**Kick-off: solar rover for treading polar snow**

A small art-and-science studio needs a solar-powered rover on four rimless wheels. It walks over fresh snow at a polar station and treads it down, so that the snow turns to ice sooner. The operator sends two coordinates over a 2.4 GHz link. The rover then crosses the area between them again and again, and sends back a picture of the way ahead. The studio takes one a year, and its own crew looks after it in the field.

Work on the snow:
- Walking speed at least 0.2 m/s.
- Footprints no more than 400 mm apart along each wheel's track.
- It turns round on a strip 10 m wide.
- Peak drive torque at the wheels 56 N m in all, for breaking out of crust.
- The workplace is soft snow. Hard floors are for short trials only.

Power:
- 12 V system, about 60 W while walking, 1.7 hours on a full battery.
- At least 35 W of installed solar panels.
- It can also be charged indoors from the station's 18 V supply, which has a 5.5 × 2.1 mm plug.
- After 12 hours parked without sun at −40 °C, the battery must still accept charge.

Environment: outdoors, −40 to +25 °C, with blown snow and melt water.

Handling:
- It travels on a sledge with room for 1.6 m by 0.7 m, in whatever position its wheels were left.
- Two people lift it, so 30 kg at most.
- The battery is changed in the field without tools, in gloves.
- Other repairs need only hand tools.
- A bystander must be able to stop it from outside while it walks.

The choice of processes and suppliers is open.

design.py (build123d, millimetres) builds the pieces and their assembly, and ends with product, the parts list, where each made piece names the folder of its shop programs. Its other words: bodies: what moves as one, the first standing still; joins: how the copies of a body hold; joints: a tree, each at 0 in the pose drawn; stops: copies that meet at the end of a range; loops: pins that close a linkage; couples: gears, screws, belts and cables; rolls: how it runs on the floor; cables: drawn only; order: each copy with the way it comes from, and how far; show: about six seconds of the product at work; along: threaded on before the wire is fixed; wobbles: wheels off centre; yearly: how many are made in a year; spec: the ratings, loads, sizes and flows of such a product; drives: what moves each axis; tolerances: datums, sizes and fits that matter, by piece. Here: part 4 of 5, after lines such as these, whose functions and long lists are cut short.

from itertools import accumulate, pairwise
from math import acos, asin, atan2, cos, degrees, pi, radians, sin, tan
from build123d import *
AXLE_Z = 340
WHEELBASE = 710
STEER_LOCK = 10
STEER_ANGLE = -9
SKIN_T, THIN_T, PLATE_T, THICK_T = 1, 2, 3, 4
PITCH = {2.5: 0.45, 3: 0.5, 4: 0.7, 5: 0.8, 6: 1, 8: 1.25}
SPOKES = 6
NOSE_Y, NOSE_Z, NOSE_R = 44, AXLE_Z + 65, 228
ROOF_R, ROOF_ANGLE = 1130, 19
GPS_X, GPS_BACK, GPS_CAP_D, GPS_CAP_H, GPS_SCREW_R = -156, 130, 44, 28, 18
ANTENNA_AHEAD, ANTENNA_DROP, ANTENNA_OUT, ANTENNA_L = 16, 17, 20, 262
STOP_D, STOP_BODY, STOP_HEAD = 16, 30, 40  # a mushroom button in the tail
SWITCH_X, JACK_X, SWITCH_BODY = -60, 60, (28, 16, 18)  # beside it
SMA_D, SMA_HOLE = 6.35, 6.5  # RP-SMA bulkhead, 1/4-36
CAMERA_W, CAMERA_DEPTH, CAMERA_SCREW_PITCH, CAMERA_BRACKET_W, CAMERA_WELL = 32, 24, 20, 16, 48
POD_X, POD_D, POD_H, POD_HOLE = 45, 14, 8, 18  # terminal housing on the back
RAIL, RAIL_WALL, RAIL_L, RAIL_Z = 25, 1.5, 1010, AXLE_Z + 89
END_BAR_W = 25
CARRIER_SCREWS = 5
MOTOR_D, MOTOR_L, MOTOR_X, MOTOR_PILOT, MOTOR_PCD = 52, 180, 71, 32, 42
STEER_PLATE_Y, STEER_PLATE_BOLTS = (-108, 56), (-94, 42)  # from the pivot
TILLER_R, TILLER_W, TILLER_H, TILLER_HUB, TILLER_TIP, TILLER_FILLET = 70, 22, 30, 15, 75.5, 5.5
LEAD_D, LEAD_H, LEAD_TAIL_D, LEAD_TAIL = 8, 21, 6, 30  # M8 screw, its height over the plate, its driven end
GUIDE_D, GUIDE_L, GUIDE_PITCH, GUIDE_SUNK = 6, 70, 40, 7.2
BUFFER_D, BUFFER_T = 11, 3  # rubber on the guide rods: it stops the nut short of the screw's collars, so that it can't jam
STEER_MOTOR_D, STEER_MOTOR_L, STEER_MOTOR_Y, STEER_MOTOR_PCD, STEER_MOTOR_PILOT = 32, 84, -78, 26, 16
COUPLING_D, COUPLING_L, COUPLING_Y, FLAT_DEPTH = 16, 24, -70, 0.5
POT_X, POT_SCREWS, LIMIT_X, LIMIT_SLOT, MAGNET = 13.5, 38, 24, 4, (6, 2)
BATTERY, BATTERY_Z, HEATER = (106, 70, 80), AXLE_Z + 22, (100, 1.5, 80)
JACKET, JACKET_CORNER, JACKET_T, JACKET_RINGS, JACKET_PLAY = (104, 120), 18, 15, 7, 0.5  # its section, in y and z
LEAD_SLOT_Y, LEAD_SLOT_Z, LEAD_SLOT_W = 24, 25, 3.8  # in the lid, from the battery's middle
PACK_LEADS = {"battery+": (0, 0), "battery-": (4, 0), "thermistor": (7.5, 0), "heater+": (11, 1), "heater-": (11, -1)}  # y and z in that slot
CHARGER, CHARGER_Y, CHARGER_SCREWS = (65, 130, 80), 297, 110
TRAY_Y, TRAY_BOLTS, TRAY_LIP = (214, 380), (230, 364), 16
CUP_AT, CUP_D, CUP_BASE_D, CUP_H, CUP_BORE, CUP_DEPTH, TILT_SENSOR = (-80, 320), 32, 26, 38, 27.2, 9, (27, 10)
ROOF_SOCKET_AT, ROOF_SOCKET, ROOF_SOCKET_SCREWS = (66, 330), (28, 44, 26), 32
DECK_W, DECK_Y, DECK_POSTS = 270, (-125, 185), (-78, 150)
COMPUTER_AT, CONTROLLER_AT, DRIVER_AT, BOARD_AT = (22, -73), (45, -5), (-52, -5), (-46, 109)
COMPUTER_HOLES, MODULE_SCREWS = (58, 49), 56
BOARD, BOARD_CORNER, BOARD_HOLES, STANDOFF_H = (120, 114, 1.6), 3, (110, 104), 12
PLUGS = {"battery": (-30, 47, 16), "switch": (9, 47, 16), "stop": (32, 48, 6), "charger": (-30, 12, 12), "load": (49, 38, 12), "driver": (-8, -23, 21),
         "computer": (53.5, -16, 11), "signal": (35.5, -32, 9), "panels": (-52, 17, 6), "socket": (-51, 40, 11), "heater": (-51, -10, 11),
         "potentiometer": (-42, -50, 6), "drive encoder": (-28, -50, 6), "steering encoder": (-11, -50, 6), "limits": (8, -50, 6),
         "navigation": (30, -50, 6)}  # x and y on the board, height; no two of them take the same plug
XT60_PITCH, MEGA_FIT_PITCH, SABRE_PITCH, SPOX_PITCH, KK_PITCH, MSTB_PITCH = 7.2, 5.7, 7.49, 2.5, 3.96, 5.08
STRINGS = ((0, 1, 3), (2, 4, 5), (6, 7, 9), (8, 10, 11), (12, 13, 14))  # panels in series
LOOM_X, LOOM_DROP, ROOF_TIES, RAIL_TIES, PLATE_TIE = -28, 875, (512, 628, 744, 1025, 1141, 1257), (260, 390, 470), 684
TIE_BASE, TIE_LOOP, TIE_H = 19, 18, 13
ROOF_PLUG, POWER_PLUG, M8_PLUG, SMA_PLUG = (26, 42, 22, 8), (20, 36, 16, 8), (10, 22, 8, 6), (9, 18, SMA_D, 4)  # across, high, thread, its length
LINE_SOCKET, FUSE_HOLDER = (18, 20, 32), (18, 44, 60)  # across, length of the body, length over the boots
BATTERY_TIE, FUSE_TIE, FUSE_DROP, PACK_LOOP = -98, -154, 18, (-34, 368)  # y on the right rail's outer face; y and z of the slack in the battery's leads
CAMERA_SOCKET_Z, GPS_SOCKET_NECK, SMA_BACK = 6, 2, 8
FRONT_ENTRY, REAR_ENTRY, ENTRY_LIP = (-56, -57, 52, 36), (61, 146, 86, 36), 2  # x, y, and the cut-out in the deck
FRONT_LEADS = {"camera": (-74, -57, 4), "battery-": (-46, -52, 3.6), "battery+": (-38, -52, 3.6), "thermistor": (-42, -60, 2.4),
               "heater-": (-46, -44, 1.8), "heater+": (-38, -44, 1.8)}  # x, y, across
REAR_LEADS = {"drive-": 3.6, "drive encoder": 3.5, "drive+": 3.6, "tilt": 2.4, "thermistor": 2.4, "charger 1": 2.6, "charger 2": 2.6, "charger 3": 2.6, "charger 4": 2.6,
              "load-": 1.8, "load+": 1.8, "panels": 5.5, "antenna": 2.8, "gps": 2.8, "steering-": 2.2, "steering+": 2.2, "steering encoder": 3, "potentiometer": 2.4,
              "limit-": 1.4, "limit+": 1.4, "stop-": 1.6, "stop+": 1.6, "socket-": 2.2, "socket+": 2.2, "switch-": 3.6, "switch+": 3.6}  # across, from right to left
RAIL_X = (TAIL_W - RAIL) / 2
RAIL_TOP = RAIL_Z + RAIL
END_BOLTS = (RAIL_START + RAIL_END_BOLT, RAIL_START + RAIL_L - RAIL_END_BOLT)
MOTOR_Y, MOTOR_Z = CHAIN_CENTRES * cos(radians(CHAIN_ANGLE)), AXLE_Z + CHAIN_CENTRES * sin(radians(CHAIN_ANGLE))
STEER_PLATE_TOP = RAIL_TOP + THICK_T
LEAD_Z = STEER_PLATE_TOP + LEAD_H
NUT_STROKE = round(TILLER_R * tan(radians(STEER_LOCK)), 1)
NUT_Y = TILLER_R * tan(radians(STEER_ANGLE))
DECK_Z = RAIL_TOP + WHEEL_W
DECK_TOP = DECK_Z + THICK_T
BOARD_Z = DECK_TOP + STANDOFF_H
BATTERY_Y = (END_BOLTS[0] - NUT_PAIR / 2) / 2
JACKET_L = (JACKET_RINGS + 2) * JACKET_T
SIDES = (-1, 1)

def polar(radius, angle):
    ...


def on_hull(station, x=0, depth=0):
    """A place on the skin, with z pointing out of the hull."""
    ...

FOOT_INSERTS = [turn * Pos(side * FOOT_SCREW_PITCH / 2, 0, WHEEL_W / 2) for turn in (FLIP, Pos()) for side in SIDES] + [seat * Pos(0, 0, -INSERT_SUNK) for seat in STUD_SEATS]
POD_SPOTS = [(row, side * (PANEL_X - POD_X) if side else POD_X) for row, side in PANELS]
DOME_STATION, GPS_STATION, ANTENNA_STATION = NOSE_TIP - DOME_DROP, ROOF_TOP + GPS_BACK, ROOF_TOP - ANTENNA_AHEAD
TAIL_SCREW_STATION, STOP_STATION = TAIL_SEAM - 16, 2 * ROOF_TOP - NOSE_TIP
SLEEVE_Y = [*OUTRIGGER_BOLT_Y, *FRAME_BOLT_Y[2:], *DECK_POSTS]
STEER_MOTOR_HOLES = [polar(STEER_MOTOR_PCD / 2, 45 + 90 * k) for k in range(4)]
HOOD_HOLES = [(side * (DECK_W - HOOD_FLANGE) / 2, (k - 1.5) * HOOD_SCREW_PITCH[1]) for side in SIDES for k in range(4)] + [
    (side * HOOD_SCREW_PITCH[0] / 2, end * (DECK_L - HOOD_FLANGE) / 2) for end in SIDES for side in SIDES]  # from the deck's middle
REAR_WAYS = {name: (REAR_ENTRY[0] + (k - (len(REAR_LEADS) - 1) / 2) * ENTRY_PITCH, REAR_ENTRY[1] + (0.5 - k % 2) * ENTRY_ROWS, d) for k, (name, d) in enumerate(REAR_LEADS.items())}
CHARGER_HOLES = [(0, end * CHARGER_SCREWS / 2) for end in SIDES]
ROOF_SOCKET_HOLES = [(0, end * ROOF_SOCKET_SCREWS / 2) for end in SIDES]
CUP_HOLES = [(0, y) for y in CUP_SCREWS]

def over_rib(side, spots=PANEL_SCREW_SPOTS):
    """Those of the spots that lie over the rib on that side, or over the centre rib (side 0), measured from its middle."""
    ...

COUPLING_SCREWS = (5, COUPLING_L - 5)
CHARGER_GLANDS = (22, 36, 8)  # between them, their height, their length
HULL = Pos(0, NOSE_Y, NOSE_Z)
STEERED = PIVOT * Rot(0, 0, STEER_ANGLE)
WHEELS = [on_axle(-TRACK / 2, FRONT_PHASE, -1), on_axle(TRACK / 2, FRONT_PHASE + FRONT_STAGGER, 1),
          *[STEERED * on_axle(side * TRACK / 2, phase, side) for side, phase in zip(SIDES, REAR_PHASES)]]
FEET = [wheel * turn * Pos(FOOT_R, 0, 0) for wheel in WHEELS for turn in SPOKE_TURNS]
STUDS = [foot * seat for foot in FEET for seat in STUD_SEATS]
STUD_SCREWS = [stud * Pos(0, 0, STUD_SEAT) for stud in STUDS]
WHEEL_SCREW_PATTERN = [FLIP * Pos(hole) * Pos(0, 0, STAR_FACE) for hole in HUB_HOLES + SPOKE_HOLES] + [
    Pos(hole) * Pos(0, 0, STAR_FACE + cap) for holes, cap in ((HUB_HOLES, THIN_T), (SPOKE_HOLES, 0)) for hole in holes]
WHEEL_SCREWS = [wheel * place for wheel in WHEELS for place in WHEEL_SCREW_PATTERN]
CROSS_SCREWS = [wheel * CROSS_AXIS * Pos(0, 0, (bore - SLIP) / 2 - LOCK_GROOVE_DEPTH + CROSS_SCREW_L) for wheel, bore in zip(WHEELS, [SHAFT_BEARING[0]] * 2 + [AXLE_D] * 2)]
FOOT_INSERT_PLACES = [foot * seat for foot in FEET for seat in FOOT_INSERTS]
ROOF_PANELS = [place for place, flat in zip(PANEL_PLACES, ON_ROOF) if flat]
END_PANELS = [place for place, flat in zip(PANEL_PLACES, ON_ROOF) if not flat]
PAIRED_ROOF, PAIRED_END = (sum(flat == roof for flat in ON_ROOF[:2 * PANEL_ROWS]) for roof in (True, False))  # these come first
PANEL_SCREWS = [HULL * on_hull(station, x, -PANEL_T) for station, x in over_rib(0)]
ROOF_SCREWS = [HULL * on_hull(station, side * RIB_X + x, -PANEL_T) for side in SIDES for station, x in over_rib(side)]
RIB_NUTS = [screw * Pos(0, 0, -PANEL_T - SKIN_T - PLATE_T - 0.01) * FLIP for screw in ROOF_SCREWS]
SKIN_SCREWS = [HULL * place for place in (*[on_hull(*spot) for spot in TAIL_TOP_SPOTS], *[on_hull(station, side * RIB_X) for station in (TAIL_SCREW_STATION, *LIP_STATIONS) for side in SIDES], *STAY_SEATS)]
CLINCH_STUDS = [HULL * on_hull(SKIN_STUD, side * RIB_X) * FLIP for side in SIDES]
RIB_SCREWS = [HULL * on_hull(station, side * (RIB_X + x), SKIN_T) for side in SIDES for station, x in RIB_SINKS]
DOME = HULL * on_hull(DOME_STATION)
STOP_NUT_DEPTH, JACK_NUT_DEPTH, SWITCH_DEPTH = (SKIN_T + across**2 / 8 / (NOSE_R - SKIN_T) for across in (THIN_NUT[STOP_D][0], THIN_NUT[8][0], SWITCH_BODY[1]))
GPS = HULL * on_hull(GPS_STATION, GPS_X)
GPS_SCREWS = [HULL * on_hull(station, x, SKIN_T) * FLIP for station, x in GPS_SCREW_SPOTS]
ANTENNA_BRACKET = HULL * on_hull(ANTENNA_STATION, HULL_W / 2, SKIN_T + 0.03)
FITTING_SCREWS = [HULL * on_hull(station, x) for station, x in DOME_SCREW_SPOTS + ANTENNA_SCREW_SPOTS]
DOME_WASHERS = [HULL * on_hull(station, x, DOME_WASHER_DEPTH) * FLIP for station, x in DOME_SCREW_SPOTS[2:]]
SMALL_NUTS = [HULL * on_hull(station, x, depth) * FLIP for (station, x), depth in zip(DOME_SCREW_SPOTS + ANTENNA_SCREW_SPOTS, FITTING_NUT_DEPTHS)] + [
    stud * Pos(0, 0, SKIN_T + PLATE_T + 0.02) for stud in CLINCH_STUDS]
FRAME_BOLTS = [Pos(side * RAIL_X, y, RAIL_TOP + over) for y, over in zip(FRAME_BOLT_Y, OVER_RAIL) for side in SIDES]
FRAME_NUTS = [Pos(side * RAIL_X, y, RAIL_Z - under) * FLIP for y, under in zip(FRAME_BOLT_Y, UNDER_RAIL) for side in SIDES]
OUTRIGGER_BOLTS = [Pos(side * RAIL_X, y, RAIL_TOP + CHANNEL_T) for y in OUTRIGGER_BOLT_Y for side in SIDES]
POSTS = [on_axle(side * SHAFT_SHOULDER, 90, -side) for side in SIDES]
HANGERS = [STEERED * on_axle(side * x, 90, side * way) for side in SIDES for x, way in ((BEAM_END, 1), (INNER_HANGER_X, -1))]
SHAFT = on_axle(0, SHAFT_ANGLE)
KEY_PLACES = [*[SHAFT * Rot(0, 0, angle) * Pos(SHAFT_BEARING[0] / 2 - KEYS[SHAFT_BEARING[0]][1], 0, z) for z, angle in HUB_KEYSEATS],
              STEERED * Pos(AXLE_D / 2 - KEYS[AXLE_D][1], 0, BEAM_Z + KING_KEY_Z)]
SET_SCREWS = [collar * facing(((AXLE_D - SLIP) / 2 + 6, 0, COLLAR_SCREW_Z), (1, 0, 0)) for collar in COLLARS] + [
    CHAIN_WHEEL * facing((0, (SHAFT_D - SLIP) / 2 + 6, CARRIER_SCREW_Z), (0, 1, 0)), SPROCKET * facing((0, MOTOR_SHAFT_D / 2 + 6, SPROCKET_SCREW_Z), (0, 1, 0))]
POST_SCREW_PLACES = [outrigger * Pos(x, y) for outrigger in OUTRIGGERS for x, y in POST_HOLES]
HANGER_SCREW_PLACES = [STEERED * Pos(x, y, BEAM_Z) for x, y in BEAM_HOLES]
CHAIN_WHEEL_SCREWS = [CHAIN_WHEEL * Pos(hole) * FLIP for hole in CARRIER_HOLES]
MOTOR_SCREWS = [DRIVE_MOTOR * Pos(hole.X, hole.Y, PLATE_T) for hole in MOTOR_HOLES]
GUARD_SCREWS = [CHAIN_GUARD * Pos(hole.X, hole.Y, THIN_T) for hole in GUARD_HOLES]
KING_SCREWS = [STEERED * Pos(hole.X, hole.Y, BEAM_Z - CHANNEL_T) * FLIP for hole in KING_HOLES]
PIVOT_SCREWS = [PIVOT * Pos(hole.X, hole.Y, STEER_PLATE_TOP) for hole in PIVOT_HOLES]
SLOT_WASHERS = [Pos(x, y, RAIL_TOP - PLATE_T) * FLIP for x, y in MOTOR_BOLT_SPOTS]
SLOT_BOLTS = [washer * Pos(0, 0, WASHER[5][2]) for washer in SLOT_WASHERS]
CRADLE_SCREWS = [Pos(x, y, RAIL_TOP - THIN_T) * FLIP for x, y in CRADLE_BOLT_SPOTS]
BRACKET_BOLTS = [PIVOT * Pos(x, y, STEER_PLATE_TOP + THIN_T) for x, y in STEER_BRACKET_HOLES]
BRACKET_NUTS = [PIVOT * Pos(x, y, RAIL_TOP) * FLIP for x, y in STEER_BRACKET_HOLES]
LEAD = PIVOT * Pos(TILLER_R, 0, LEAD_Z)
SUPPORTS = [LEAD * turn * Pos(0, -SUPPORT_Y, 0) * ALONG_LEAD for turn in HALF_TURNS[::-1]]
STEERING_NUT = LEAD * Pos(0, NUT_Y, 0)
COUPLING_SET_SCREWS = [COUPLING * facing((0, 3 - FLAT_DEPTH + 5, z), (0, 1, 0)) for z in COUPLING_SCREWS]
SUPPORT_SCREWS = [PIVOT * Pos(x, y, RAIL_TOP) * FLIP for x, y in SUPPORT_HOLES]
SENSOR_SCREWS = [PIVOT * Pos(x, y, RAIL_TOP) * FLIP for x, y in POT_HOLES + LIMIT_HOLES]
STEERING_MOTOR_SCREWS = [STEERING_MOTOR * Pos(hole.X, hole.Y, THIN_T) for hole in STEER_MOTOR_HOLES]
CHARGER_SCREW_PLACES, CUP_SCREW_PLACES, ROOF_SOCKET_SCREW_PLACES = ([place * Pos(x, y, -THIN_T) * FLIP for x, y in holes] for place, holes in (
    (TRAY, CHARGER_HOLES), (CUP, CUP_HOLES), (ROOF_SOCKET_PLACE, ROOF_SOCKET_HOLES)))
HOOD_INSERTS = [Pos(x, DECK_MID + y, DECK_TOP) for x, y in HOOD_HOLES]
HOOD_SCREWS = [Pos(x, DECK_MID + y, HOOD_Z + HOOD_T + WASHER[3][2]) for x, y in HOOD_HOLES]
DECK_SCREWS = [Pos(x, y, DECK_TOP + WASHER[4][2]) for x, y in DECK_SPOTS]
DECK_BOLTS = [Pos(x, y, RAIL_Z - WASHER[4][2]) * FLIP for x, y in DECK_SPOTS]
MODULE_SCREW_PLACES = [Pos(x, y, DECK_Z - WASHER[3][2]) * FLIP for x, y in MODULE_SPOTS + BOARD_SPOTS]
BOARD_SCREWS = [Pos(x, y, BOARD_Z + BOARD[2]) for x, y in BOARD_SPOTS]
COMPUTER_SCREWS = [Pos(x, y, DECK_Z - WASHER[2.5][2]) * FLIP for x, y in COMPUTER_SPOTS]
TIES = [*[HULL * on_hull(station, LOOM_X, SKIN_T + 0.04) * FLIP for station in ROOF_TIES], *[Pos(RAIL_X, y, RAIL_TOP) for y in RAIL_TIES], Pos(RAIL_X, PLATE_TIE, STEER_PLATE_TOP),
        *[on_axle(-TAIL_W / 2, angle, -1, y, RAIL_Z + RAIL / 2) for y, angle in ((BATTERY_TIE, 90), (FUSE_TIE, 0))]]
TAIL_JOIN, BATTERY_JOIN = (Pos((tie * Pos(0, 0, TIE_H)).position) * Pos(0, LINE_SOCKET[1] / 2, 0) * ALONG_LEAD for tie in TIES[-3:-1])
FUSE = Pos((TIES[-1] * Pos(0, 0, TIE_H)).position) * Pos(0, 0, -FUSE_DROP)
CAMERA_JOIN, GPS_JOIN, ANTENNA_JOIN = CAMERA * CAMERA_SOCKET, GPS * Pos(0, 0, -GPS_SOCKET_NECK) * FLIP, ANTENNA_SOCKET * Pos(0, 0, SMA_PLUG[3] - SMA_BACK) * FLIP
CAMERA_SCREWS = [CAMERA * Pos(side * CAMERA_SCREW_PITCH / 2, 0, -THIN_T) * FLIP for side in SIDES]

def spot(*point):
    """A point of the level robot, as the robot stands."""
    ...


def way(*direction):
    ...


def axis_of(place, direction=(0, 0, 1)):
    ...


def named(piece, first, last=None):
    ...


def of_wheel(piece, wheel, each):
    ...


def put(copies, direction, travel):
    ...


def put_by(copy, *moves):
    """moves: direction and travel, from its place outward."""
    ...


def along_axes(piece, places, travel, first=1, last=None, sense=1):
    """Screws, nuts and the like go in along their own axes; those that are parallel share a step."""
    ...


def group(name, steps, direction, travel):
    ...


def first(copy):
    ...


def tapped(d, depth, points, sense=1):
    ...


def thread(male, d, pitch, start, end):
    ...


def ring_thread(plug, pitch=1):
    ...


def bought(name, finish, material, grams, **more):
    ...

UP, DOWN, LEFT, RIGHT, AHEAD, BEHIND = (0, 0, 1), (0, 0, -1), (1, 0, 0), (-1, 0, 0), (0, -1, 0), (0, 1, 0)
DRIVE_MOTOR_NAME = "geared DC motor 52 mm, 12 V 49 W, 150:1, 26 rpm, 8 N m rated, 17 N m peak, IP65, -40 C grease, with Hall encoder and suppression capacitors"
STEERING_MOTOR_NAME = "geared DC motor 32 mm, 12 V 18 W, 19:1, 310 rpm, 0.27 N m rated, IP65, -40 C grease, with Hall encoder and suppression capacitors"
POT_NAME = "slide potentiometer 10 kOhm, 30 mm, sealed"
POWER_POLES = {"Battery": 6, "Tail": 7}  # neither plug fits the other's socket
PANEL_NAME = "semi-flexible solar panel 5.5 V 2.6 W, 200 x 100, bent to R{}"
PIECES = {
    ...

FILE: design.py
    "Drive motor shaft": bought(DRIVE_MOTOR_NAME, "steel", "steel C45", 45),
    "Steering motor": bought(STEERING_MOTOR_NAME, "zinc steel", "steel C45", 220, threads=tapped(3, 7, STEER_MOTOR_HOLES, -1)),
    "Steering motor shaft": bought(STEERING_MOTOR_NAME, "steel", "steel C45", 8),
    "Coupling": bought("beam coupling 6 x 6, 16 x 24, set screw type", "aluminium", "aluminium 7075-T6", 10,
                       threads=[t for z in COUPLING_SCREWS for t in thread(False, 4, PITCH[4], [0, COUPLING_D / 2, z], [0, 3, z])]),
    "Buffer": bought(f"rubber washer {GUIDE_D} x {BUFFER_D} x {BUFFER_T}, 70 Shore A", "black rubber", "rubber EPDM", 0.3),
    "Pivot bush": bought("flanged acetal plain bearing 18 x 20 x 17", "dark grey plastic", "acetal (POM)", 2),
    "Potentiometer": bought(POT_NAME, "black plastic", "PBT-GF30", 7, threads=tapped(3, 6, [(0, end * POT_SCREWS / 2) for end in SIDES])),
    "Potentiometer slider": bought(POT_NAME, "black plastic", "acetal (POM)", 1),
    "Limit switch": bought("Hall limit switch 5 V, potted", "black plastic", "PBT-GF30", 3, threads=tapped(3, 5.5, [(0, 0)])),
    "Battery": bought("sealed LiFePO4 battery 12.8 V 10 Ah, with 15 A protection board, thermistor and flying leads, 106 x 70 x 80", "blue plastic", "PVC", 1100),
    "Heater mat": bought("self-adhesive silicone heater mat 18 V 15 W, 100 x 80, with thermostat (on under 5 C) and thermal fuse", "red rubber", "silicone", 20),
    "Battery strap": bought("webbing strap 25 mm with cam buckle", "black fabric", "fabric", 25),
    "Tilt sensor": bought("compass and tilt sensor 5 V, to -40 C, potted, 27 x 10", "black plastic", "PBT-GF30", 8, threads=tapped(3, 6, CUP_HOLES)),
    "Stop button": bought("latching stop button 16 mm with 40 mm mushroom head, IP65, 3 A", "red plastic", "PA6", 25, threads=thread(True, STOP_D, 1, [0, 0, 0], [0, 0, -14])),
    "Main switch": bought("toggle switch 12 V 20 A, IP67", "black plastic", "PA6", 25, threads=thread(True, 12, 1, [0, 0, 0], [0, 0, 12])),
    "Cable tie": bought("cable tie on a self-adhesive mount, 19 x 19", "black plastic", "PA6", 1),
    "Charging socket cap": bought("sealing plug for a 5.5 mm socket", "black rubber", "silicone", 1),
    "Front cable entry": bought("split cable entry plate for a 52 x 36 cut-out, snap-in, IP66", "black rubber", "rubber EPDM", 20),
    "Rear cable entry": bought("split cable entry plate for an 86 x 36 cut-out, snap-in, IP66", "black rubber", "rubber EPDM", 30),
    "Vent": bought("self-adhesive membrane vent 14 mm on polyester backing", "white plastic", "PET", 0.1),
    "Roof socket": bought("surface-mounted socket 14 poles 5 A, keyed, IP67", "black plastic", "PA6", 30,
                          threads=tapped(3, 8, ROOF_SOCKET_HOLES) + thread(True, ROOF_PLUG[2], 1, [0, 0, ROOF_SOCKET[2]], [0, 0, ROOF_SOCKET[2] + ROOF_PLUG[3]])),
    "Roof plug": bought("plug 14 poles 5 A with screw ring, keyed, IP67", "black plastic", "PA6", 18, threads=ring_thread(ROOF_PLUG)),
    **{f"{use} socket": bought(f"in-line socket {poles} poles, two of them 20 A, keyed, IP67", "black plastic", "PA6", 18,
                               threads=thread(True, POWER_PLUG[2], 1, [0, 0, 0], [0, 0, POWER_PLUG[3]])) for use, poles in POWER_POLES.items()},
    **{f"{use} plug": bought(f"plug {poles} poles, two of them 20 A, with screw ring, keyed, IP67", "black plastic", "PA6", 16, threads=ring_thread(POWER_PLUG))
       for use, poles in POWER_POLES.items()},
    **{f"{use} plug": bought("M8 plug 4 poles with screw ring, keyed, IP67", "black plastic", "TPU", 4, threads=ring_thread(M8_PLUG)) for use in ("Camera", "GPS")},
    "Antenna plug": bought("RP-SMA plug for 2.8 mm coax, IP67", "stainless steel", "stainless steel 303", 3, threads=ring_thread(SMA_PLUG, 0.706)),
    "Fuse holder": bought("in-line fuse holder 32 V 20 A, IP67, with a 15 A fuse 6.3 x 32", "black plastic", "PA6", 16),
    "Computer": bought("industrial single-board computer 5 V 6 W, to -40 C, with wireless link, in its case", "black plastic", "ABS", 95,
                       threads=tapped(2.5, 6, [(i * COMPUTER_HOLES[0] / 2, j * COMPUTER_HOLES[1] / 2) for i in SIDES for j in SIDES])),
    "Microcontroller": bought("industrial microcontroller board 5 V, to -40 C, 69 x 53, on its carrier with keyed box headers", "#1f5f8b plastic", "FR4", 35,
                              threads=tapped(3, 5.5, [(side * MODULE_SCREWS / 2, 0) for side in SIDES])),
    "Motor driver": bought("industrial two-channel motor driver 12 V, to -40 C, 10 A lasting and 30 A peak, with a settable current limit", "#20242c plastic", "FR4", 60,
                           threads=tapped(3, 5.5, [(side * MODULE_SCREWS / 2, 0) for side in SIDES])),
    "Charge controller": bought("solar charge controller 12 V 3 A, MPPT, IP67, to -40 C, with thermistor input (no charge under 0 C) and low-voltage load output", "grey plastic", "ASA", 240,
                                threads=tapped(4, 12, CHARGER_HOLES)),
    "Standoff": bought("hexagon standoff M3 x 12, tapped through", "stainless steel", "stainless steel 304", 2, threads=tapped(3, STANDOFF_H, [(0, 0)])),
    "Camera": bought("industrial USB camera 5 V, IP67, to -40 C, 32 x 32, with M12 lens and M8 socket", "black plastic", "ABS", 30, threads=tapped(3, 8, [(side * CAMERA_SCREW_PITCH / 2, 0) for side in SIDES])
                     + thread(True, M8_PLUG[2], 1, [0, CAMERA_W / 2, CAMERA_SOCKET_Z], [0, CAMERA_W / 2 + M8_PLUG[3], CAMERA_SOCKET_Z])),
    "GPS receiver": bought("GPS receiver 5 V with patch antenna and M8 socket, 25 x 25, self-adhesive", "#e6e0d2 plastic", "FR4", 16,
                           threads=thread(True, M8_PLUG[2], 1, [0, 0, -GPS_SOCKET_NECK], [0, 0, -GPS_SOCKET_NECK - M8_PLUG[3]])),
    "Antenna": bought("hinged whip antenna 2.4 GHz 7 dBi, RP-SMA", "black plastic", "TPU", 32, threads=thread(False, SMA_D, 0.706, [5 - ANTENNA_OUT + THIN_T, 0, 0], [9 - ANTENNA_OUT + THIN_T, 0, 0])),
    "Antenna socket": bought("RP-SMA bulkhead feed-through", "stainless steel", "stainless steel 303", 4,
                             threads=thread(True, SMA_D, 0.706, [0, 0, 0], [0, 0, 11]) + thread(True, SMA_D, 0.706, [0, 0, -2], [0, 0, -SMA_BACK])),
    "Antenna socket nut": bought("nut 1/4-36 for an SMA bulkhead", "stainless steel", "stainless steel 303", 0.4, threads=thread(False, SMA_D, 0.706, [0, 0, 0], [0, 0, 2])),
    **{name: bought(PANEL_NAME.format(radius), finish, material, grams) for kind, radius in (("End", NOSE_R), ("Roof", ROOF_R))
       for names, finish, material, grams in (([f"{kind} panel", f"Single {kind.lower()} panel"], "#d8d3bb plastic", "PET", 42), ([f"{kind} panel cells"], "#1d2034 plastic", "glass", 10),
                                              ([f"{kind} panel ribbons"], "#c9ccd4 paint", "copper", 2)) for name in names},
}
HUBS, STOPS = named("Hub", 1, 2) + named("Rear hub", 1, 2), named("Front hub stop", 1, 2) + named("Rear hub stop", 1, 2)
LAMINATES = [(f"{kind} panel-{k}" if k <= paired else f"Single {kind.lower()} panel-{k - paired}", f"{kind} panel cells-{k}", f"{kind} panel ribbons-{k}", place)
             for kind, places, paired in (("End", END_PANELS, PAIRED_END), ("Roof", ROOF_PANELS, PAIRED_ROOF)) for k, place in enumerate(places, 1)]
RIBS, NUTS_IN_RIB = ["Right rib-1", "Left rib-1"], len(over_rib(1))
TIED = ["Tail socket-1", "Battery socket-1", "Fuse holder-1"]  # in the last cable ties
NUT_HOLDERS = {"Front bar-1": [1, 2], "Cross channel-1": [3, 4, 5, 6], "Motor channel-1": [7, 8, 9, 10]}  # their clinch nuts


def wheel_copies(k):
    return [HUBS[k], STOPS[k], *[copy for piece, each in (
        ("Star", 2), ("Hub cap", 1), ("Spacer", SPOKES), ("Foot", SPOKES), ("Foot insert", SPOKES * len(FOOT_INSERTS)), ("Stud", 2 * SPOKES), ("Stud screw, thread lock", 2 * SPOKES),
        ("Wheel screw, thread lock", len(WHEEL_SCREW_PATTERN)), ("Cross screw, thread lock", 1)) for copy in of_wheel(piece, k, each)]]


BODIES = {
    "frame": ["Rail-1"],
    "front axle": ["Front shaft-1", "Key-1", "Key-2", "Carrier key-1", "Carrier-1", "Chain wheel-1", "Set screw, thread lock-3", *named("Chain wheel screw, thread lock", 1, CARRIER_SCREWS),
                   *named("Shaft bearing inner ring", 1, 2), *wheel_copies(0), *wheel_copies(1)],
    "motor shaft": ["Drive motor shaft-1", "Sprocket-1", "Set screw, thread lock-4"],
    "rear beam": ["Beam-1", "King pin-1", "Key-3", "Tiller-1", "Tiller washer-1", "Tiller nut-1", *named("Hanger", 1, 4), *named("Hanger screw, thread lock", 1, 16), *named("King pin screw, thread lock", 1, 4),
                  *named("Axle bearing outer ring", 1, 4)],
    **{name: [f"Half axle-{k}", f"Collar-{k}", f"Set screw, thread lock-{k}", *named("Axle bearing inner ring", 2 * k - 1, 2 * k), *wheel_copies(k + 1)]
       for k, name in enumerate(("rear right wheel", "rear left wheel"), 1)},
    "steering screw": ["Lead screw-1", "Screw end-1", "End lock screw, nylon patch-1", "Coupling-1", "Steering motor shaft-1", *named("Coupling set screw, thread lock", 1, 2), *named("Screw bearing inner ring", 1, 2)],
    "steering nut": ["Steering nut-1", *named("Tiller pin", 1, 2), "Limit magnet-1", "Potentiometer slider-1", "Slider set screw, thread lock-1"],
}

JOINS = [
    *[[f"{use} bearing outer ring-{k}", f"{block}-{k}", "press"] for use, block, count in (("Shaft", "Bearing post", 2), ("Axle", "Hanger", 4), ("Screw", "Screw support", 2)) for k in range(1, count + 1)],
    *[[f"Shaft bearing inner ring-{k}", "Front shaft-1", "press"] for k in (1, 2)],
    ["Screw bearing inner ring-1", "Lead screw-1", "press"], ["Screw bearing inner ring-2", "Screw end-1", "press"],
    *[[f"Buffer-{k}", f"Screw support-{(k + 1) // 2}", "glue"] for k in range(1, 5)],
    *[[f"Rail sleeve-{k + 1}", f"Rail-{k % 2 + 1}", "glue"] for k in range(2 * len(SLEEVE_Y))],  # retaining compound, which cures before the rails are handled
    *[[f"Axle bearing inner ring-{k}", f"Half axle-{(k + 1) // 2}", "glue"] for k in range(1, 5)],  # retaining compound
    *[[copy, "Steering nut-1", "glue"] for copy in (*named("Tiller pin", 1, 2), "Limit magnet-1")],  # retaining compound
    *[join for k in (1, 2) for join in ([f"Pivot bush-{k}", "Pivot housing-1", "press"], [f"Clinch stud-{k}", "Nose skin-1", "press"])],
    *[[f"Clinch nut-{k}", holder, "press"] for holder, nuts in NUT_HOLDERS.items() for k in nuts],
    *[[f"Rib nut-{k + 1}", RIBS[k // NUTS_IN_RIB], "press"] for k in range(len(RIB_NUTS))],
    *[[copy, f"Foot-{k + 1}", "press"] for k in range(len(FEET)) for copy in of_wheel("Foot insert", k, len(FOOT_INSERTS))],  # set hot
    *[[copy, "Deck-1", "press"] for copy in named("Deck insert", 1, len(HOOD_HOLES))],  # set hot
    *[[backing, over, "glue"] for backing, cells, ribbons, _ in LAMINATES for over in (cells, ribbons)],  # each panel is bought as one laminate
    *[[backing, "Roof skin-1", "glue"] for backing, *_ in LAMINATES],  # elastic sealant all over, which also closes the hole round the terminal housing
    *[["Nose skin-1", rib, "glue"] for rib in RIBS],  # the same sealant
    *[[f"Cable tie-{k}", base, "glue"] for k, base in enumerate(["Roof skin-1"] * len(ROOF_TIES) + ["Rail-2"] * len(RAIL_TIES) + ["Steering plate-1", "Rail-1", "Rail-1"], 1)],
    *[[f"Cable tie-{k}", copy, "tie"] for k, copy in enumerate(TIED, len(TIES) - len(TIED) + 1)],
    *[[under, over, "glue"] for under, over in pairwise(["Jacket floor-1", *named("Jacket ring", 1, JACKET_RINGS)])], *[[copy, "Cradle-1", "glue"] for copy in named("Jacket ring", 1, JACKET_RINGS)],
    ["Heater mat-1", "Battery-1", "glue"], ["Battery strap-1", "Cradle-1", "tie"], ["Battery strap-1", "Jacket lid-1", "tie"], ["GPS receiver-1", "Roof skin-1", "glue"], ["Vent-1", "Deck-1", "glue"],
    ["Front cable entry-1", "Deck-1", "snap"], ["Rear cable entry-1", "Deck-1", "snap"], ["Charging socket cap-1", "Charging socket-1", "press"],
]

REAR_AXIS = axis_of(STEERED, LEFT)
NUT_RANGE = [end * NUT_STROKE - NUT_Y for end in SIDES]
JOINTS = [
    {"name": "front axle", "type": "hinge", "on": "frame", "moves": "front axle", "at": spot(0, 0, AXLE_Z), "axis": way(*LEFT)},
    {"name": "motor shaft", "type": "hinge", "on": "frame", "moves": "motor shaft", "at": spot(MOTOR_X, MOTOR_Y, MOTOR_Z), "axis": way(*LEFT)},
    {"name": "steering", "type": "hinge", "on": "frame", "moves": "rear beam", "at": spot(0, WHEELBASE, RAIL_TOP), "axis": way(*UP), "range": [-STEER_LOCK - STEER_ANGLE, STEER_LOCK - STEER_ANGLE]},
    *[{"name": name, "type": "hinge", "on": "rear beam", "moves": name, "at": spot(*wheel.position), "axis": way(*REAR_AXIS)} for name, wheel in zip(("rear right wheel", "rear left wheel"), WHEELS[2:])],
    {"name": "steering screw", "type": "hinge", "on": "frame", "moves": "steering screw", "at": spot(*LEAD.position), "axis": way(*AHEAD), "range": [end * 360 / PITCH[LEAD_D] for end in NUT_RANGE]},
    {"name": "steering nut", "type": "slide", "on": "frame", "moves": "steering nut", "at": spot(*STEERING_NUT.position), "axis": way(*BEHIND), "range": NUT_RANGE},
]

def bolted(start, end):
    return along_axes("Frame bolt", FRAME_BOLTS, 50, start, end) + along_axes("Frame nut", FRAME_NUTS, 20, start, end)


def with_nuts(holder):
    return group(holder[:-2].lower(), [first(holder), put([f"Clinch nut-{k}" for k in NUT_HOLDERS[holder]], UP, 30)], UP, 40)


def rib_with_nuts(k, direction):
    return group(RIBS[k][:-2].lower(), [first(RIBS[k]), *along_axes("Rib nut", RIB_NUTS, 10, k * NUTS_IN_RIB + 1, (k + 1) * NUTS_IN_RIB)], direction, 200)


def block_with_bearing(block, use, places, k):
    return [first(f"{block}-{k}"), put([f"{use} bearing outer ring-{k}", f"{use} bearing inner ring-{k}"], axis_of(places[k - 1]), 25)]


def wheel_steps(k):
    out, screws, inserts = axis_of(WHEELS[k]), len(WHEEL_SCREW_PATTERN), len(FOOT_INSERTS)
    studs = (2 * SPOKES * k + 1, 2 * SPOKES * (k + 1))
    feet = [step for n in range(SPOKES * k, SPOKES * (k + 1)) for step in group(f"foot {n + 1}", [
        first(f"Foot-{n + 1}"), *along_axes("Foot insert", FOOT_INSERT_PLACES, 15, n * inserts + 1, (n + 1) * inserts)], out, 50)]
    key = [put(f"Key-{k + 1}", axis_of(KEY_PLACES[k], LEFT), 15)] if k < 2 else []
    return [put(STOPS[k], out, 110), *key, *group(f"wheel {k + 1}", [
        first(f"Star-{2 * k + 1}"), put([HUBS[k], *of_wheel("Spacer", k, SPOKES)], out, 50), *feet,
        *along_axes("Wheel screw, thread lock", WHEEL_SCREWS, 25, k * screws + 1, k * screws + screws // 2), put(f"Star-{2 * k + 2}", out, 20), put(f"Hub cap-{k + 1}", out, 20),
        *along_axes("Wheel screw, thread lock", WHEEL_SCREWS, 25, k * screws + screws // 2 + 1, (k + 1) * screws),
        *along_axes("Stud", STUDS, 20, *studs), *along_axes("Stud screw, thread lock", STUD_SCREWS, 30, *studs)], out, 60), *along_axes("Cross screw, thread lock", CROSS_SCREWS, 45, k + 1, k + 1)]


ORDER = [
    {"put": named("Rail", 1, 2)}, put(named("Rail sleeve", 1, 2 * len(SLEEVE_Y)), DOWN, 30),
    put(named("Rail end", 1, 2), AHEAD, 50), put(named("Rail end", 3, 4), BEHIND, 50), *with_nuts("Front bar-1"), put("End bar-1", UP, 20), *bolted(1, 4),
    *with_nuts("Motor channel-1"), *bolted(5, 8),
    *with_nuts("Cross channel-1"), put(named("Outrigger", 1, 2), DOWN, 40), put(named("Outrigger bar", 1, 2), DOWN, 40), *along_axes("Outrigger bolt, thread lock", OUTRIGGER_BOLTS, 50),
    put(named("Deck post", 1, 4), UP, 40), put(named("Deck washer", 5, 8), DOWN, 20), *along_axes("Deck bolt, nylon patch", DECK_BOLTS, 45),
    put("Motor plate-1", DOWN, 140), put("Motor ring-1", DOWN, 140), *along_axes("Slot washer", SLOT_WASHERS, 15), *along_axes("Slot bolt, thread lock", SLOT_BOLTS, 20),
    put(["Drive motor-1", "Drive motor shaft-1"], RIGHT, 260), *along_axes("Motor screw, thread lock", MOTOR_SCREWS, 20),
    put_by("Sprocket-1", (LEFT, 22), (DOWN, 100)), *along_axes("Set screw, thread lock", SET_SCREWS, 15, 4, 4),
    *group("front axle", [
        first("Front shaft-1"), put("Carrier key-1", axis_of(SHAFT, LEFT), 15),
        *group("chain wheel", [first("Carrier-1"), put("Chain wheel-1", RIGHT, 15), *along_axes("Chain wheel screw, thread lock", CHAIN_WHEEL_SCREWS, 20)], LEFT, 200),
        *along_axes("Set screw, thread lock", SET_SCREWS, 15, 3, 3),
        *group("right post", block_with_bearing("Bearing post", "Shaft", POSTS, 1), RIGHT, 120), *group("left post", block_with_bearing("Bearing post", "Shaft", POSTS, 2), LEFT, 120)], DOWN, 130),
    *along_axes("Post screw, thread lock", POST_SCREW_PLACES, 25),
    {"put": ["Chain-1"], "in_place": "opened"},  # then the motor is drawn back until the chain has 3 mm of sag, and the slot bolts are tightened from below
    put(named("Guard spacer", 1, 2), LEFT, 60), put("Chain guard-1", LEFT, 60), *along_axes("Guard screw, thread lock", GUARD_SCREWS, 30),
    put(named("Front stay", 1, 2) + named("Rear stay", 1, 2), DOWN, 40), *bolted(17, 20),
    *group("steering gear", [
        first("Steering plate-1"),
        *group("pivot", [first("Pivot housing-1"), put("Pivot bush-1", DOWN, 25), put("Pivot bush-2", UP, 25)], DOWN, 60), *along_axes("Pivot screw, thread lock", PIVOT_SCREWS, 20),
        put(["Potentiometer-1", "Potentiometer slider-1"], UP, 20), put(named("Limit switch", 1, 2), UP, 20), *along_axes("Sensor screw, thread lock", SENSOR_SCREWS, 15, 1, 2),
        *group("screw unit", [
            first("Steering nut-1"), put("Tiller pin-1", UP, 20), put("Tiller pin-2", DOWN, 20), put("Limit magnet-1", DOWN, 10), put("Lead screw-1", AHEAD, 70),
            put("Screw end-1", BEHIND, 20), put(named("Guide rod", 1, 2), BEHIND, 70), put(named("Buffer", 1, 2), AHEAD, 15), put(named("Buffer", 3, 4), BEHIND, 15),
            put("Tiller-1", -REAR_AXIS, 45),
            *group("support 1", block_with_bearing("Screw support", "Screw", SUPPORTS, 1), AHEAD, 45), *group("support 2", block_with_bearing("Screw support", "Screw", SUPPORTS, 2), BEHIND, 45),
            put("Coupling-1", AHEAD, 25), *along_axes("Coupling set screw, thread lock", COUPLING_SET_SCREWS, 12, 2, 2)], UP, 50),
        *along_axes("Support screw, thread lock", SUPPORT_SCREWS, 20), put("Slider set screw, thread lock-1", LEFT, 22),
        put("End lock screw, nylon patch-1", BEHIND, 20),  # the screw end is turned by its flats until, with this screw tight, the end float is just gone
        *along_axes("Sensor screw, thread lock", SENSOR_SCREWS, 15, 3),  # each limit switch is slid until it just trips with a 0.5 feeler between nut and buffer, then tightened
        *group("steering motor", [first("Steering motor bracket-1"), put(["Steering motor-1", "Steering motor shaft-1"], AHEAD, 60),
                                  *along_axes("Steering motor screw, thread lock", STEERING_MOTOR_SCREWS, 15)], AHEAD, 80),
        *along_axes("Bracket bolt", BRACKET_BOLTS, 45), *along_axes("Bracket nut", BRACKET_NUTS, 15), *along_axes("Coupling set screw, thread lock", COUPLING_SET_SCREWS, 12, 1, 1)], UP, 60),
    *bolted(13, 16),
    *group("rear axle", [
        first("Beam-1"), put("King pin-1", UP, 20), *along_axes("King pin screw, thread lock", KING_SCREWS, 40),
        *[step for k in range(1, 5) for step in group(f"hanger {k}", block_with_bearing("Hanger", "Axle", HANGERS, k), DOWN, 40)], *along_axes("Hanger screw, thread lock", HANGER_SCREW_PLACES, 20),
        *[step for k, side in enumerate(SIDES, 1) for step in (
            put(f"Half axle-{k}", REAR_AXIS * side, 200), put_by(f"Collar-{k}", (REAR_AXIS * -side, 20), (DOWN, 50)))],
        *along_axes("Set screw, thread lock", SET_SCREWS, 15, 1, 2)], DOWN, 160),
    put("Key-3", UP, 50), put("Tiller washer-1", UP, 25), put("Tiller nut-1", UP, 25),
    {"group": "cradle", "steps": [
        first("Cradle-1"), *group("jacket", [first("Jacket floor-1"), *[put(copy, RIGHT, 20) for copy in named("Jacket ring", 1, JACKET_RINGS)]], UP, 160)]},
    put_by("@cradle", (DOWN, 60), (AHEAD, 4), (DOWN, 140)),
    *along_axes("Cradle screw, thread lock", CRADLE_SCREWS, 20),
    *group("tray", [
        first("Tray-1"), put(["Charge controller-1", "Sensor cup-1", "Roof socket-1"], UP, 20), put("Tilt sensor-1", UP, 20), *along_axes("Charger screw, nylon patch", CHARGER_SCREW_PLACES, 20),
        *along_axes("Cup screw, nylon patch", CUP_SCREW_PLACES, 45), *along_axes("Roof socket screw, thread lock", ROOF_SOCKET_SCREW_PLACES, 15)], DOWN, 130),
    *bolted(9, 12),
    *group("deck", [
        first("Deck-1"), *along_axes("Deck insert", HOOD_INSERTS, 10), put(["Front cable entry-1", "Rear cable entry-1", "Vent-1"], UP, 15),
        put(["Computer-1", "Microcontroller-1", "Motor driver-1", *named("Standoff", 1, 4)], UP, 40),
        put(named("Computer washer", 1, 4) + named("Module washer", 1, len(MODULE_SCREW_PLACES)), DOWN, 10),
        *along_axes("Computer screw, nylon patch", COMPUTER_SCREWS, 15), *along_axes("Module screw, nylon patch", MODULE_SCREW_PLACES, 15),
        put("Power board-1", UP, 30), *along_axes("Board screw, nylon patch", BOARD_SCREWS, 25)], UP, 60),
    put(named("Deck washer", 1, 4), UP, 20), *along_axes("Deck screw, nylon patch", DECK_SCREWS, 25), *along_axes("Cable tie", TIES, 20, len(ROOF_TIES) + 1),
    # The frame's harness is whole before the hood is closed: battery, tail, camera and roof are plugged in outside it, and the fuse is outside too.
    put_by("Tail socket-1", (BEHIND, 30), (LEFT, 60)), put_by("Battery socket-1", (BEHIND, 30), (RIGHT, 100)), put("Fuse holder-1", DOWN, 50),
    put("Hood gasket-1", UP, 50), put("Hood-1", UP, 80), put(named("Hood washer", 1, len(HOOD_HOLES)), UP, 15), *along_axes("Hood screw, nylon patch", HOOD_SCREWS, 15),
    *rib_with_nuts(0, RIGHT), *rib_with_nuts(1, LEFT), *along_axes("Rib screw, thread lock", RIB_SCREWS, 20),
    *group("nose", [
        first("Nose skin-1"), *along_axes("Clinch stud", CLINCH_STUDS, 20, sense=-1), put("Dome-1", -axis_of(DOME), 120),
        *group("camera", [first("Camera bracket-1"), put("Camera-1", axis_of(DOME), 40), *along_axes("Camera screw, nylon patch", CAMERA_SCREWS, 15)], -axis_of(DOME), 120),
        *along_axes("Fitting screw", FITTING_SCREWS, 20, 1, 4), *along_axes("Dome washer", DOME_WASHERS, 15), *along_axes("Fitting nut", SMALL_NUTS, 15, 1, 4)], -axis_of(CLINCH_STUDS[0]), 120),
    *along_axes("Fitting nut", SMALL_NUTS, 15, 7, 8), put("Camera plug-1", axis_of(CAMERA_JOIN), 10),
    *group("tail", [
        first("Tail skin-1"), put(["Stop button-1", "Charging socket-1"], BEHIND, 45), put("Main switch-1", AHEAD, 45), put(["Stop button nut-1", "Charging socket nut-1"], AHEAD, 45),
        put(["Main switch nut-1", "Charging socket cap-1"], BEHIND, 35)], BEHIND, 100),
    *along_axes("Skin screw, thread lock", SKIN_SCREWS, 15, 1, 4), put("Tail plug-1", BEHIND, 15), put("Belly-1", DOWN, 150), *along_axes("Skin screw, thread lock", SKIN_SCREWS, 15, 5),
    *group("roof", [
        first("Roof skin-1"), *[put(copies, axis_of(place), 30) for *copies, place in LAMINATES],
        put("Centre rib-1", (0, 1, -1), 150), *along_axes("Panel screw, thread lock", PANEL_SCREWS, 15),
        *along_axes("Cable tie", TIES, 20, 1, len(ROOF_TIES)), put("GPS receiver-1", axis_of(GPS), 20), put("GPS cap-1", axis_of(GPS), 25), *along_axes("GPS cap screw", GPS_SCREWS, 15),
        *group("antenna mount", [first("Antenna bracket-1"), put("Antenna socket-1", RIGHT, 50), put("Antenna socket nut-1", LEFT, 15)], -axis_of(ANTENNA_BRACKET), 40),
        *along_axes("Fitting screw", FITTING_SCREWS, 20, 5, 6), *along_axes("Fitting nut", SMALL_NUTS, 8, 5, 6)], UP, 260),
    # The leads of the GPS receiver and the antenna are led under the ribs and plugged in only now; with these three plugs undone the roof lifts off.
    *along_axes("Roof screw, thread lock", ROOF_SCREWS, 15), put("Roof plug-1", UP, 20), put("GPS plug-1", axis_of(GPS_JOIN), 15), put("Antenna plug-1", RIGHT, 15), put("Antenna-1", LEFT, 20),
    *group("pack", [first("Battery-1"), put("Heater mat-1", BEHIND, 15)], RIGHT, 280), put("Jacket lid-1", RIGHT, 160), {"put": ["Battery strap-1"], "in_place": "tied"},
    put("Battery plug-1", BEHIND, 15),
    *[step for k in range(4) for step in wheel_steps(k)],
]


def lead(d, colour, *corners):
    """A silicone cable on the frame, along straights with swept corners."""
    corners = [Vector(*corner) for corner in corners]
    runs = [b - a for a, b in pairwise(corners)]
    room = [run.length * (0.9 if k in (0, len(runs) - 1) else 0.5) for k, run in enumerate(runs)]
    through = [(corners[0], runs[0])]
    for k, (into, out) in enumerate(pairwise(runs)):
        sweep = min(room[k], room[k + 1], max(4 * d, 12))
        through += [(corners[k + 1] - into.normalized() * sweep, into), (corners[k + 1] + out.normalized() * sweep, out)]
    through.append((corners[-1], runs[-1]))
    kept = [through[0]] + [this for last, this in pairwise(through) if (this[0] - last[0]).length > 0.5]
    return {"d": d, "finish": colour + " rubber", "through": [["frame", spot(*point), way(*direction)] for point, direction in kept]}


def upright(x, y, *heights):
    return [(x, y, z) for z in heights]


def sign(pole):
    return "+" if pole > 0 else "-"


def to_plug(name, rise, dx=0, dy=0):
    """From that height over the deck, down into a socket of the power board."""
    x, y, high = PLUGS[name]
    return upright(BOARD_AT[0] + x + dx, BOARD_AT[1] + y + dy, DECK_TOP + rise, BOARD_Z + BOARD[2] + high)


def to_header(dx, side, rise):
    """Down into the microcontroller's front or back header."""
    return upright(CONTROLLER_AT[0] + dx, CONTROLLER_AT[1] + side * 21, DECK_TOP + rise, DECK_TOP + 16.6)


def to_driver(terminal, rise):
    """Down and into one of the driver's six terminals: drive motor, supply, steering motor."""
    x, y = DRIVER_AT[0] + (terminal - 2.5) * 9.5, DRIVER_AT[1] + 30
    return [*upright(x, y + 18, DECK_TOP + rise, DECK_TOP + 13), (x, y, DECK_TOP + 13)]


def to_computer(socket_y, out):
    return [(COMPUTER_AT[0] + x, COMPUTER_AT[1] + socket_y, DECK_TOP + 14) for x in (43 + out, 43)]


def by_rear_entry(name, colour, outside, inside, level=True):
    """A lead that comes forward under the deck, rises through the rear entry plate and goes on under the hood."""
    x, y, d = REAR_WAYS[name]
    lane = DECK_Z - (17 if y > REAR_ENTRY[1] else 24)
    approach = [(x, DECK_Y[1], lane), (x, y, lane)] if level else [(x, y, outside[-1][2])]
    return lead(d, colour, *outside, *approach, (x, y, inside[0][2]), *inside)


def out_of(join, angle, length, run):
    """One of a ring of leads, straight out of the back of a power plug or, with lengths below zero, of its socket."""
    offset = polar(4, angle)
    return [tuple(join.position + Vector(offset.X, y, offset.Y)) for y in (length, length + run + offset.Y)]


def pack_lead(name):
    """Through the lid's slot, and in a slack loop up to the battery plug."""
    (dy, dz), angle = PACK_LEADS[name], PACK_ANGLES[name]
    y, z, offset = BATTERY_Y + LEAD_SLOT_Y + dy, BATTERY_Z + LEAD_SLOT_Z + dz, polar(4, angle)
    plug = out_of(BATTERY_JOIN, angle, POWER_PLUG[1], PACK_LOOP[0] - BATTERY_JOIN.position.Y - POWER_PLUG[1])
    return lead(FRONT_LEADS[name][2], "black", (-BATTERY[0] / 2, y, z), (-JACKET_L / 2 - 20, y, z), (*plug[1][:2], PACK_LOOP[1] + offset.X), *plug[::-1])


def from_battery_socket(name, run=16):
    return out_of(BATTERY_JOIN, PACK_ANGLES[name], -LINE_SOCKET[2], -run)


def from_fuse(end):
    return upright(FUSE.position.X, FUSE.position.Y, *(FUSE.position.Z + end * (FUSE_HOLDER[2] / 2 + out) for out in (0, 14)))


def from_battery(name, rise):
    """From the battery socket, the plus lead from the fuse, over the rail and up through the front entry plate."""
    x, y, _ = FRONT_LEADS[name]
    start = from_fuse(1)[:1] if name == "battery+" else from_battery_socket(name)
    lane = RAIL_TOP + TIE_H - polar(4, PACK_ANGLES[name]).X
    return [*start, (*start[-1][:2], lane), *upright(x, y, lane, DECK_TOP + rise)]


def from_charger(gland, dx, dz):
    pitch, high, long = CHARGER_GLANDS
    return [(gland * pitch + dx, CHARGER_Y - CHARGER[1] / 2 - long - out, RAIL_Z + high + dz) for out in (0, 14 + dx)]


def from_roof_socket(dx):
    return [(ROOF_SOCKET_AT[0] + dx, ROOF_SOCKET_AT[1] - ROOF_SOCKET[1] / 2 - out, RAIL_Z + ROOF_SOCKET[2] / 2) for out in (0, 40)]


def from_drive_motor(name, k):
    """Back from the motor's can, up, and across in front of the tray, with room for the take-up."""
    x, y, z = MOTOR_X - MOTOR_L + 18 + 5 * k, TRAY_Y[0] - 6, RAIL_Z + 14 - 4 * k
    return [(x, MOTOR_Y + MOTOR_D / 2, MOTOR_Z), (x, y, MOTOR_Z), (x, y, z), (REAR_WAYS[name][0], y, z)]


def under_roof(station, x, depth):
    return tuple((HULL * on_hull(station, x, depth)).position)


def from_pod(panel, pole):
    station, x = POD_SPOTS[panel]
    return [under_roof(station, x + 3 * pole, inward) for inward in (POD_H, POD_H + 12)]


def to_roof_plug(station, slot):
    """In the loom under the roof, which has twelve slots, and down into its plug."""
    offset, toward = polar(5, 30 * slot), 1 if station < LOOM_DROP else -1
    start, end = station + 22 * toward, LOOM_DROP - 30 * toward
    steps = round(abs(end - start) / 45)
    loom = [under_roof(start + (end - start) * k / steps, LOOM_X + offset.X, SKIN_T + TIE_H + offset.Y) for k in range(steps + 1)] if steps > 1 else []
    top = RAIL_Z + ROOF_SOCKET[2] + ROOF_PLUG[1]
    return [*loom, *upright(ROOF_SOCKET_AT[0] + offset.X, ROOF_SOCKET_AT[1] + offset.Y, top + 50, top)]


def string_lead(string, pole):
    panel = STRINGS[string][0 if pole > 0 else -1]
    return lead(STRING_D, POLES[pole], *from_pod(panel, pole), *to_roof_plug(POD_SPOTS[panel][0], 2 * string + (pole > 0)))


def along_rail(slot):
    """Forward in the loom on the left rail, which has twelve slots."""
    offset = polar(6.2, 30 * slot)
    return [(RAIL_X + offset.X, y, RAIL_TOP + TIE_H + offset.Y) for y in (RAIL_TIES[-1] + 25, RAIL_TIES[0] - 25)]


def tail_lead(name, colour):
    """From a terminal behind the tail skin, up between the end bar and the steering plate, and into the tail plug."""
    x, depth, slot = TAIL_LEADS[name]
    offset, gap = polar(4, 60 * slot), (END_BOLTS[1] - END_BAR_W / 2 + WHEELBASE + STEER_PLATE_Y[1]) / 2
    start, plug = under_roof(STOP_STATION, x, depth), out_of(TAIL_JOIN, 60 * slot, POWER_PLUG[1], 20)
    return lead(REAR_LEADS[name], colour, start, (x, gap + offset.Y, start[2]), *upright(RAIL_X - RAIL + offset.X, gap + offset.Y, RAIL_Z, plug[0][2]), *plug[::-1])


def from_tail(name):
    slot = TAIL_LEADS[name][2]
    return [*out_of(TAIL_JOIN, 60 * slot, -LINE_SOCKET[2], -60), *along_rail(slot)]


def from_steering_plate(x, dy, slot):
    low = RAIL_TOP - 2 * slot
    return [*upright(x, WHEELBASE + dy, STEER_PLATE_TOP, low), (x - 2, WHEELBASE + STEER_PLATE_Y[0] - 25, low), (x - 2, 535, RAIL_TOP + slot), *along_rail(slot)]


def from_steering_motor(dx, dz, slot):
    y = WHEELBASE + STEER_MOTOR_Y - STEER_MOTOR_L
    return [(TILLER_R + dx, y, LEAD_Z + dz), (TILLER_R + dx, y - 22, LEAD_Z + dz), *along_rail(slot)]


POLES, STRING_D = {1: "red", -1: "black"}, 1.6
CAMERA_LEAD = [tuple((CAMERA_JOIN * Pos(0, 0, z)).position) for z in (M8_PLUG[3], M8_PLUG[1] + 16)]
ANTENNA_LEAD = [tuple((ANTENNA_JOIN * Pos(0, 0, z)).position) for z in (SMA_PLUG[3], 90)]
PACK_ANGLES = {name: 270 + k * 360 / len(PACK_LEADS) for k, name in enumerate(PACK_LEADS)}
FUSE_LEAD = from_battery_socket("battery+", 8)
TAIL_LEADS = {name + sign(pole): (x + pole * half, depth, slot) for name, x, half, depth, slots in (
    ("switch", SWITCH_X, 9, SWITCH_DEPTH + SWITCH_BODY[2] + 7, (2, 0)), ("stop", 0, 4, STOP_BODY + 5, (3, 1)), ("socket", JACK_X, 1.5, 13, (5, 4))) for pole, slot in zip(SIDES, slots)}

# Rails:
#   PV     16.5 V, 2.4 A: five strings of three panels through the roof plug, or 18 V, 3.4 A from the charging socket, each through its diode,
#          to the charge controller
#   BAT    12.8 V, 13 A peak: from the battery through its plug and the 15 A fuse, both on the right rail, to the charge controller and, through the
#          tail plug, to the main switch; the battery's thermistor goes to the charge controller
#   HEAT   to the battery's heater mat, under its own thermostat, through a diode from PV (0.8 A) or from the battery (0.6 A, 7 W, 1.1 A resettable fuse;
#          shed with the 5 V). The jacket loses 0.1 W/K, which is 4.6 W at -40 C: a full battery keeps itself at 5 C for a day without sun
#   MOTOR  12.8 V, 12 A peak: through the relay, whose coil (33 mA) lies in series with a 200 mA resettable fuse, the stop button and the microcontroller's run output
#   5 V    2 A: converter on the power board, on while the charge controller's load output is on, so that a low battery sheds it. It feeds the
#          microcontroller, the sensors through a resettable fuse, and the computer with its camera through a switch that the microcontroller works
# Drive motor (4 A, limited to 9 A, 2.5 mm2): driver channel 1. Steering motor (1.5 A, limited to 3 A, 0.75 mm2): driver channel 2.
# Both encoders, the potentiometer, the limit switches, the tilt sensor and the GPS receiver: keyed sockets of the power board, and on by its
# 20-way ribbon to the microcontroller. Camera and antenna: computer. Battery XT60, main switch Mega-Fit, driver Sabre: no plug fits another's socket.
# Strings, stop button and sensors: 0.25 mm2, for the 2.5 mm plugs.
CABLES = [
    *[lead(STRING_D, "black", *from_pod(a, -1), *from_pod(b, 1)[::-1]) for string in STRINGS for a, b in pairwise(string)],
    *[string_lead(string, pole) for string in range(len(STRINGS)) for pole in POLES],
    lead(2.8, "black", *[under_roof(GPS_STATION, GPS_X, depth) for depth in (GPS_SOCKET_NECK + M8_PLUG[3], 40)], *to_roof_plug(GPS_STATION, 10.5)),
    *[pack_lead(name) for name in PACK_LEADS],
    lead(3.6, "red", *FUSE_LEAD, (*FUSE_LEAD[1][:2], from_fuse(-1)[1][2]), *from_fuse(-1)[::-1]),
    *[cable for k, pole in enumerate(SIDES) for end, colour in [(sign(pole), POLES[pole])] for cable in (
        lead(3.6, colour, *from_battery("battery" + end, 58), *to_plug("battery", 58, pole * XT60_PITCH / 2)),
        lead(1.8, colour, *from_battery("heater" + end, 44 + 3 * k), *to_plug("heater", 44 + 3 * k, dy=pole * 1.5 * KK_PITCH)),
        lead(3.6, colour, *to_plug("driver", 50, pole * SABRE_PITCH / 2)[::-1], *to_driver(2 + k, 50)),
        lead(2.2, colour, *to_plug("computer", 42, -pole * KK_PITCH / 2)[::-1],
             *[(COMPUTER_AT[0] - 22 - 1.5 * pole, COMPUTER_AT[1] + y, DECK_TOP + z) for y, z in ((110, 42), (70, 10), (31.5, 10))]),
        tail_lead("switch" + end, "red"), by_rear_entry("switch" + end, "red", from_tail("switch" + end), to_plug("switch", 60 + 4 * k, pole * MEGA_FIT_PITCH / 2)),
        tail_lead("stop" + end, "yellow"), by_rear_entry("stop" + end, "yellow", from_tail("stop" + end), to_plug("stop", 34 + 2 * k, pole * SPOX_PITCH / 2)),
        tail_lead("socket" + end, colour), by_rear_entry("socket" + end, colour, from_tail("socket" + end), to_plug("socket", 52 + 3 * k, dy=-pole * KK_PITCH)),
        by_rear_entry("load" + end, colour, from_charger(1, 2 * pole, 0), to_plug("load", 40 + 2 * k, pole * MSTB_PITCH / 2)),
        by_rear_entry("drive" + end, colour, from_drive_motor("drive" + end, 2 * k), to_driver(k, 62 - 6 * k), level=False),
        by_rear_entry("steering" + end, colour, from_steering_motor(4 * pole, -4, 7 + k), to_driver(4 + k, 48 - 3 * k)),
        by_rear_entry("limit" + end, "blue", from_steering_plate(TILLER_R + LIMIT_X, pole * 5.6, 9 + k), to_plug("limits", 34 + 2 * k, pole * 1.5 * SPOX_PITCH)))],
    *[by_rear_entry(f"charger {k + 1}", POLES[(-1) ** k], from_charger(k // 2 - 1, 3 * (k % 2) - 1.5, -1), to_plug("charger", 46 + 3 * (k % 2), dy=(k - 1.5) * MSTB_PITCH)) for k in range(4)],
    by_rear_entry("thermistor", "white", from_charger(-1, 0, 3), from_battery("thermistor", 54)[::-1]),
    by_rear_entry("panels", "grey", from_roof_socket(-5), to_plug("panels", 58)),
    by_rear_entry("gps", "black", from_roof_socket(5), to_plug("navigation", 40, 2 * SPOX_PITCH)),
    by_rear_entry("tilt", "blue", [*upright(*CUP_AT, RAIL_Z + CUP_H + 1, DECK_TOP), (CUP_AT[0], TRAY_Y[0], DECK_Z - 6), (0, TRAY_Y[0] - 10, DECK_Z - 6)], to_plug("navigation", 36, -1.5 * SPOX_PITCH)),
    by_rear_entry("drive encoder", "black", from_drive_motor("drive encoder", 1), to_plug("drive encoder", 44), level=False),
    by_rear_entry("steering encoder", "black", from_steering_motor(0, 5, 6), to_plug("steering encoder", 52)),
    by_rear_entry("potentiometer", "blue", from_steering_plate(TILLER_R + POT_X, 0, 11), to_plug("potentiometer", 40)),
    by_rear_entry("antenna", "black", [*ANTENNA_LEAD, *upright(REAR_WAYS["antenna"][0], TRAY_Y[0] + 30, DECK_TOP + 80, DECK_Z - 17)],
                  upright(COMPUTER_AT[0] + 20, COMPUTER_AT[1] + 10, DECK_TOP + 54, DECK_TOP + 29)),
    lead(1, "grey", *to_plug("signal", 38)[::-1], *to_header(-8, 1, 38)),  # ribbon, 20 ways
    lead(1, "grey", *upright(DRIVER_AT[0], DRIVER_AT[1] - 26, DECK_TOP + 15.5, DECK_TOP + 36), *to_header(-22, -1, 36)),  # ribbon, 6 ways
    lead(4, "black", *CAMERA_LEAD, (FRONT_LEADS["camera"][0], *CAMERA_LEAD[1][1:]), *upright(*FRONT_LEADS["camera"][:2], CAMERA_LEAD[1][2], DECK_TOP + 44),
         (*to_computer(0, 34)[0][:2], DECK_TOP + 44), *to_computer(0, 34)),
    lead(4, "blue", *[(x, CONTROLLER_AT[1] - 11, DECK_TOP + 14) for x in (CONTROLLER_AT[0] + 36, to_computer(18, 40)[0][0])], *to_computer(18, 40)),
]
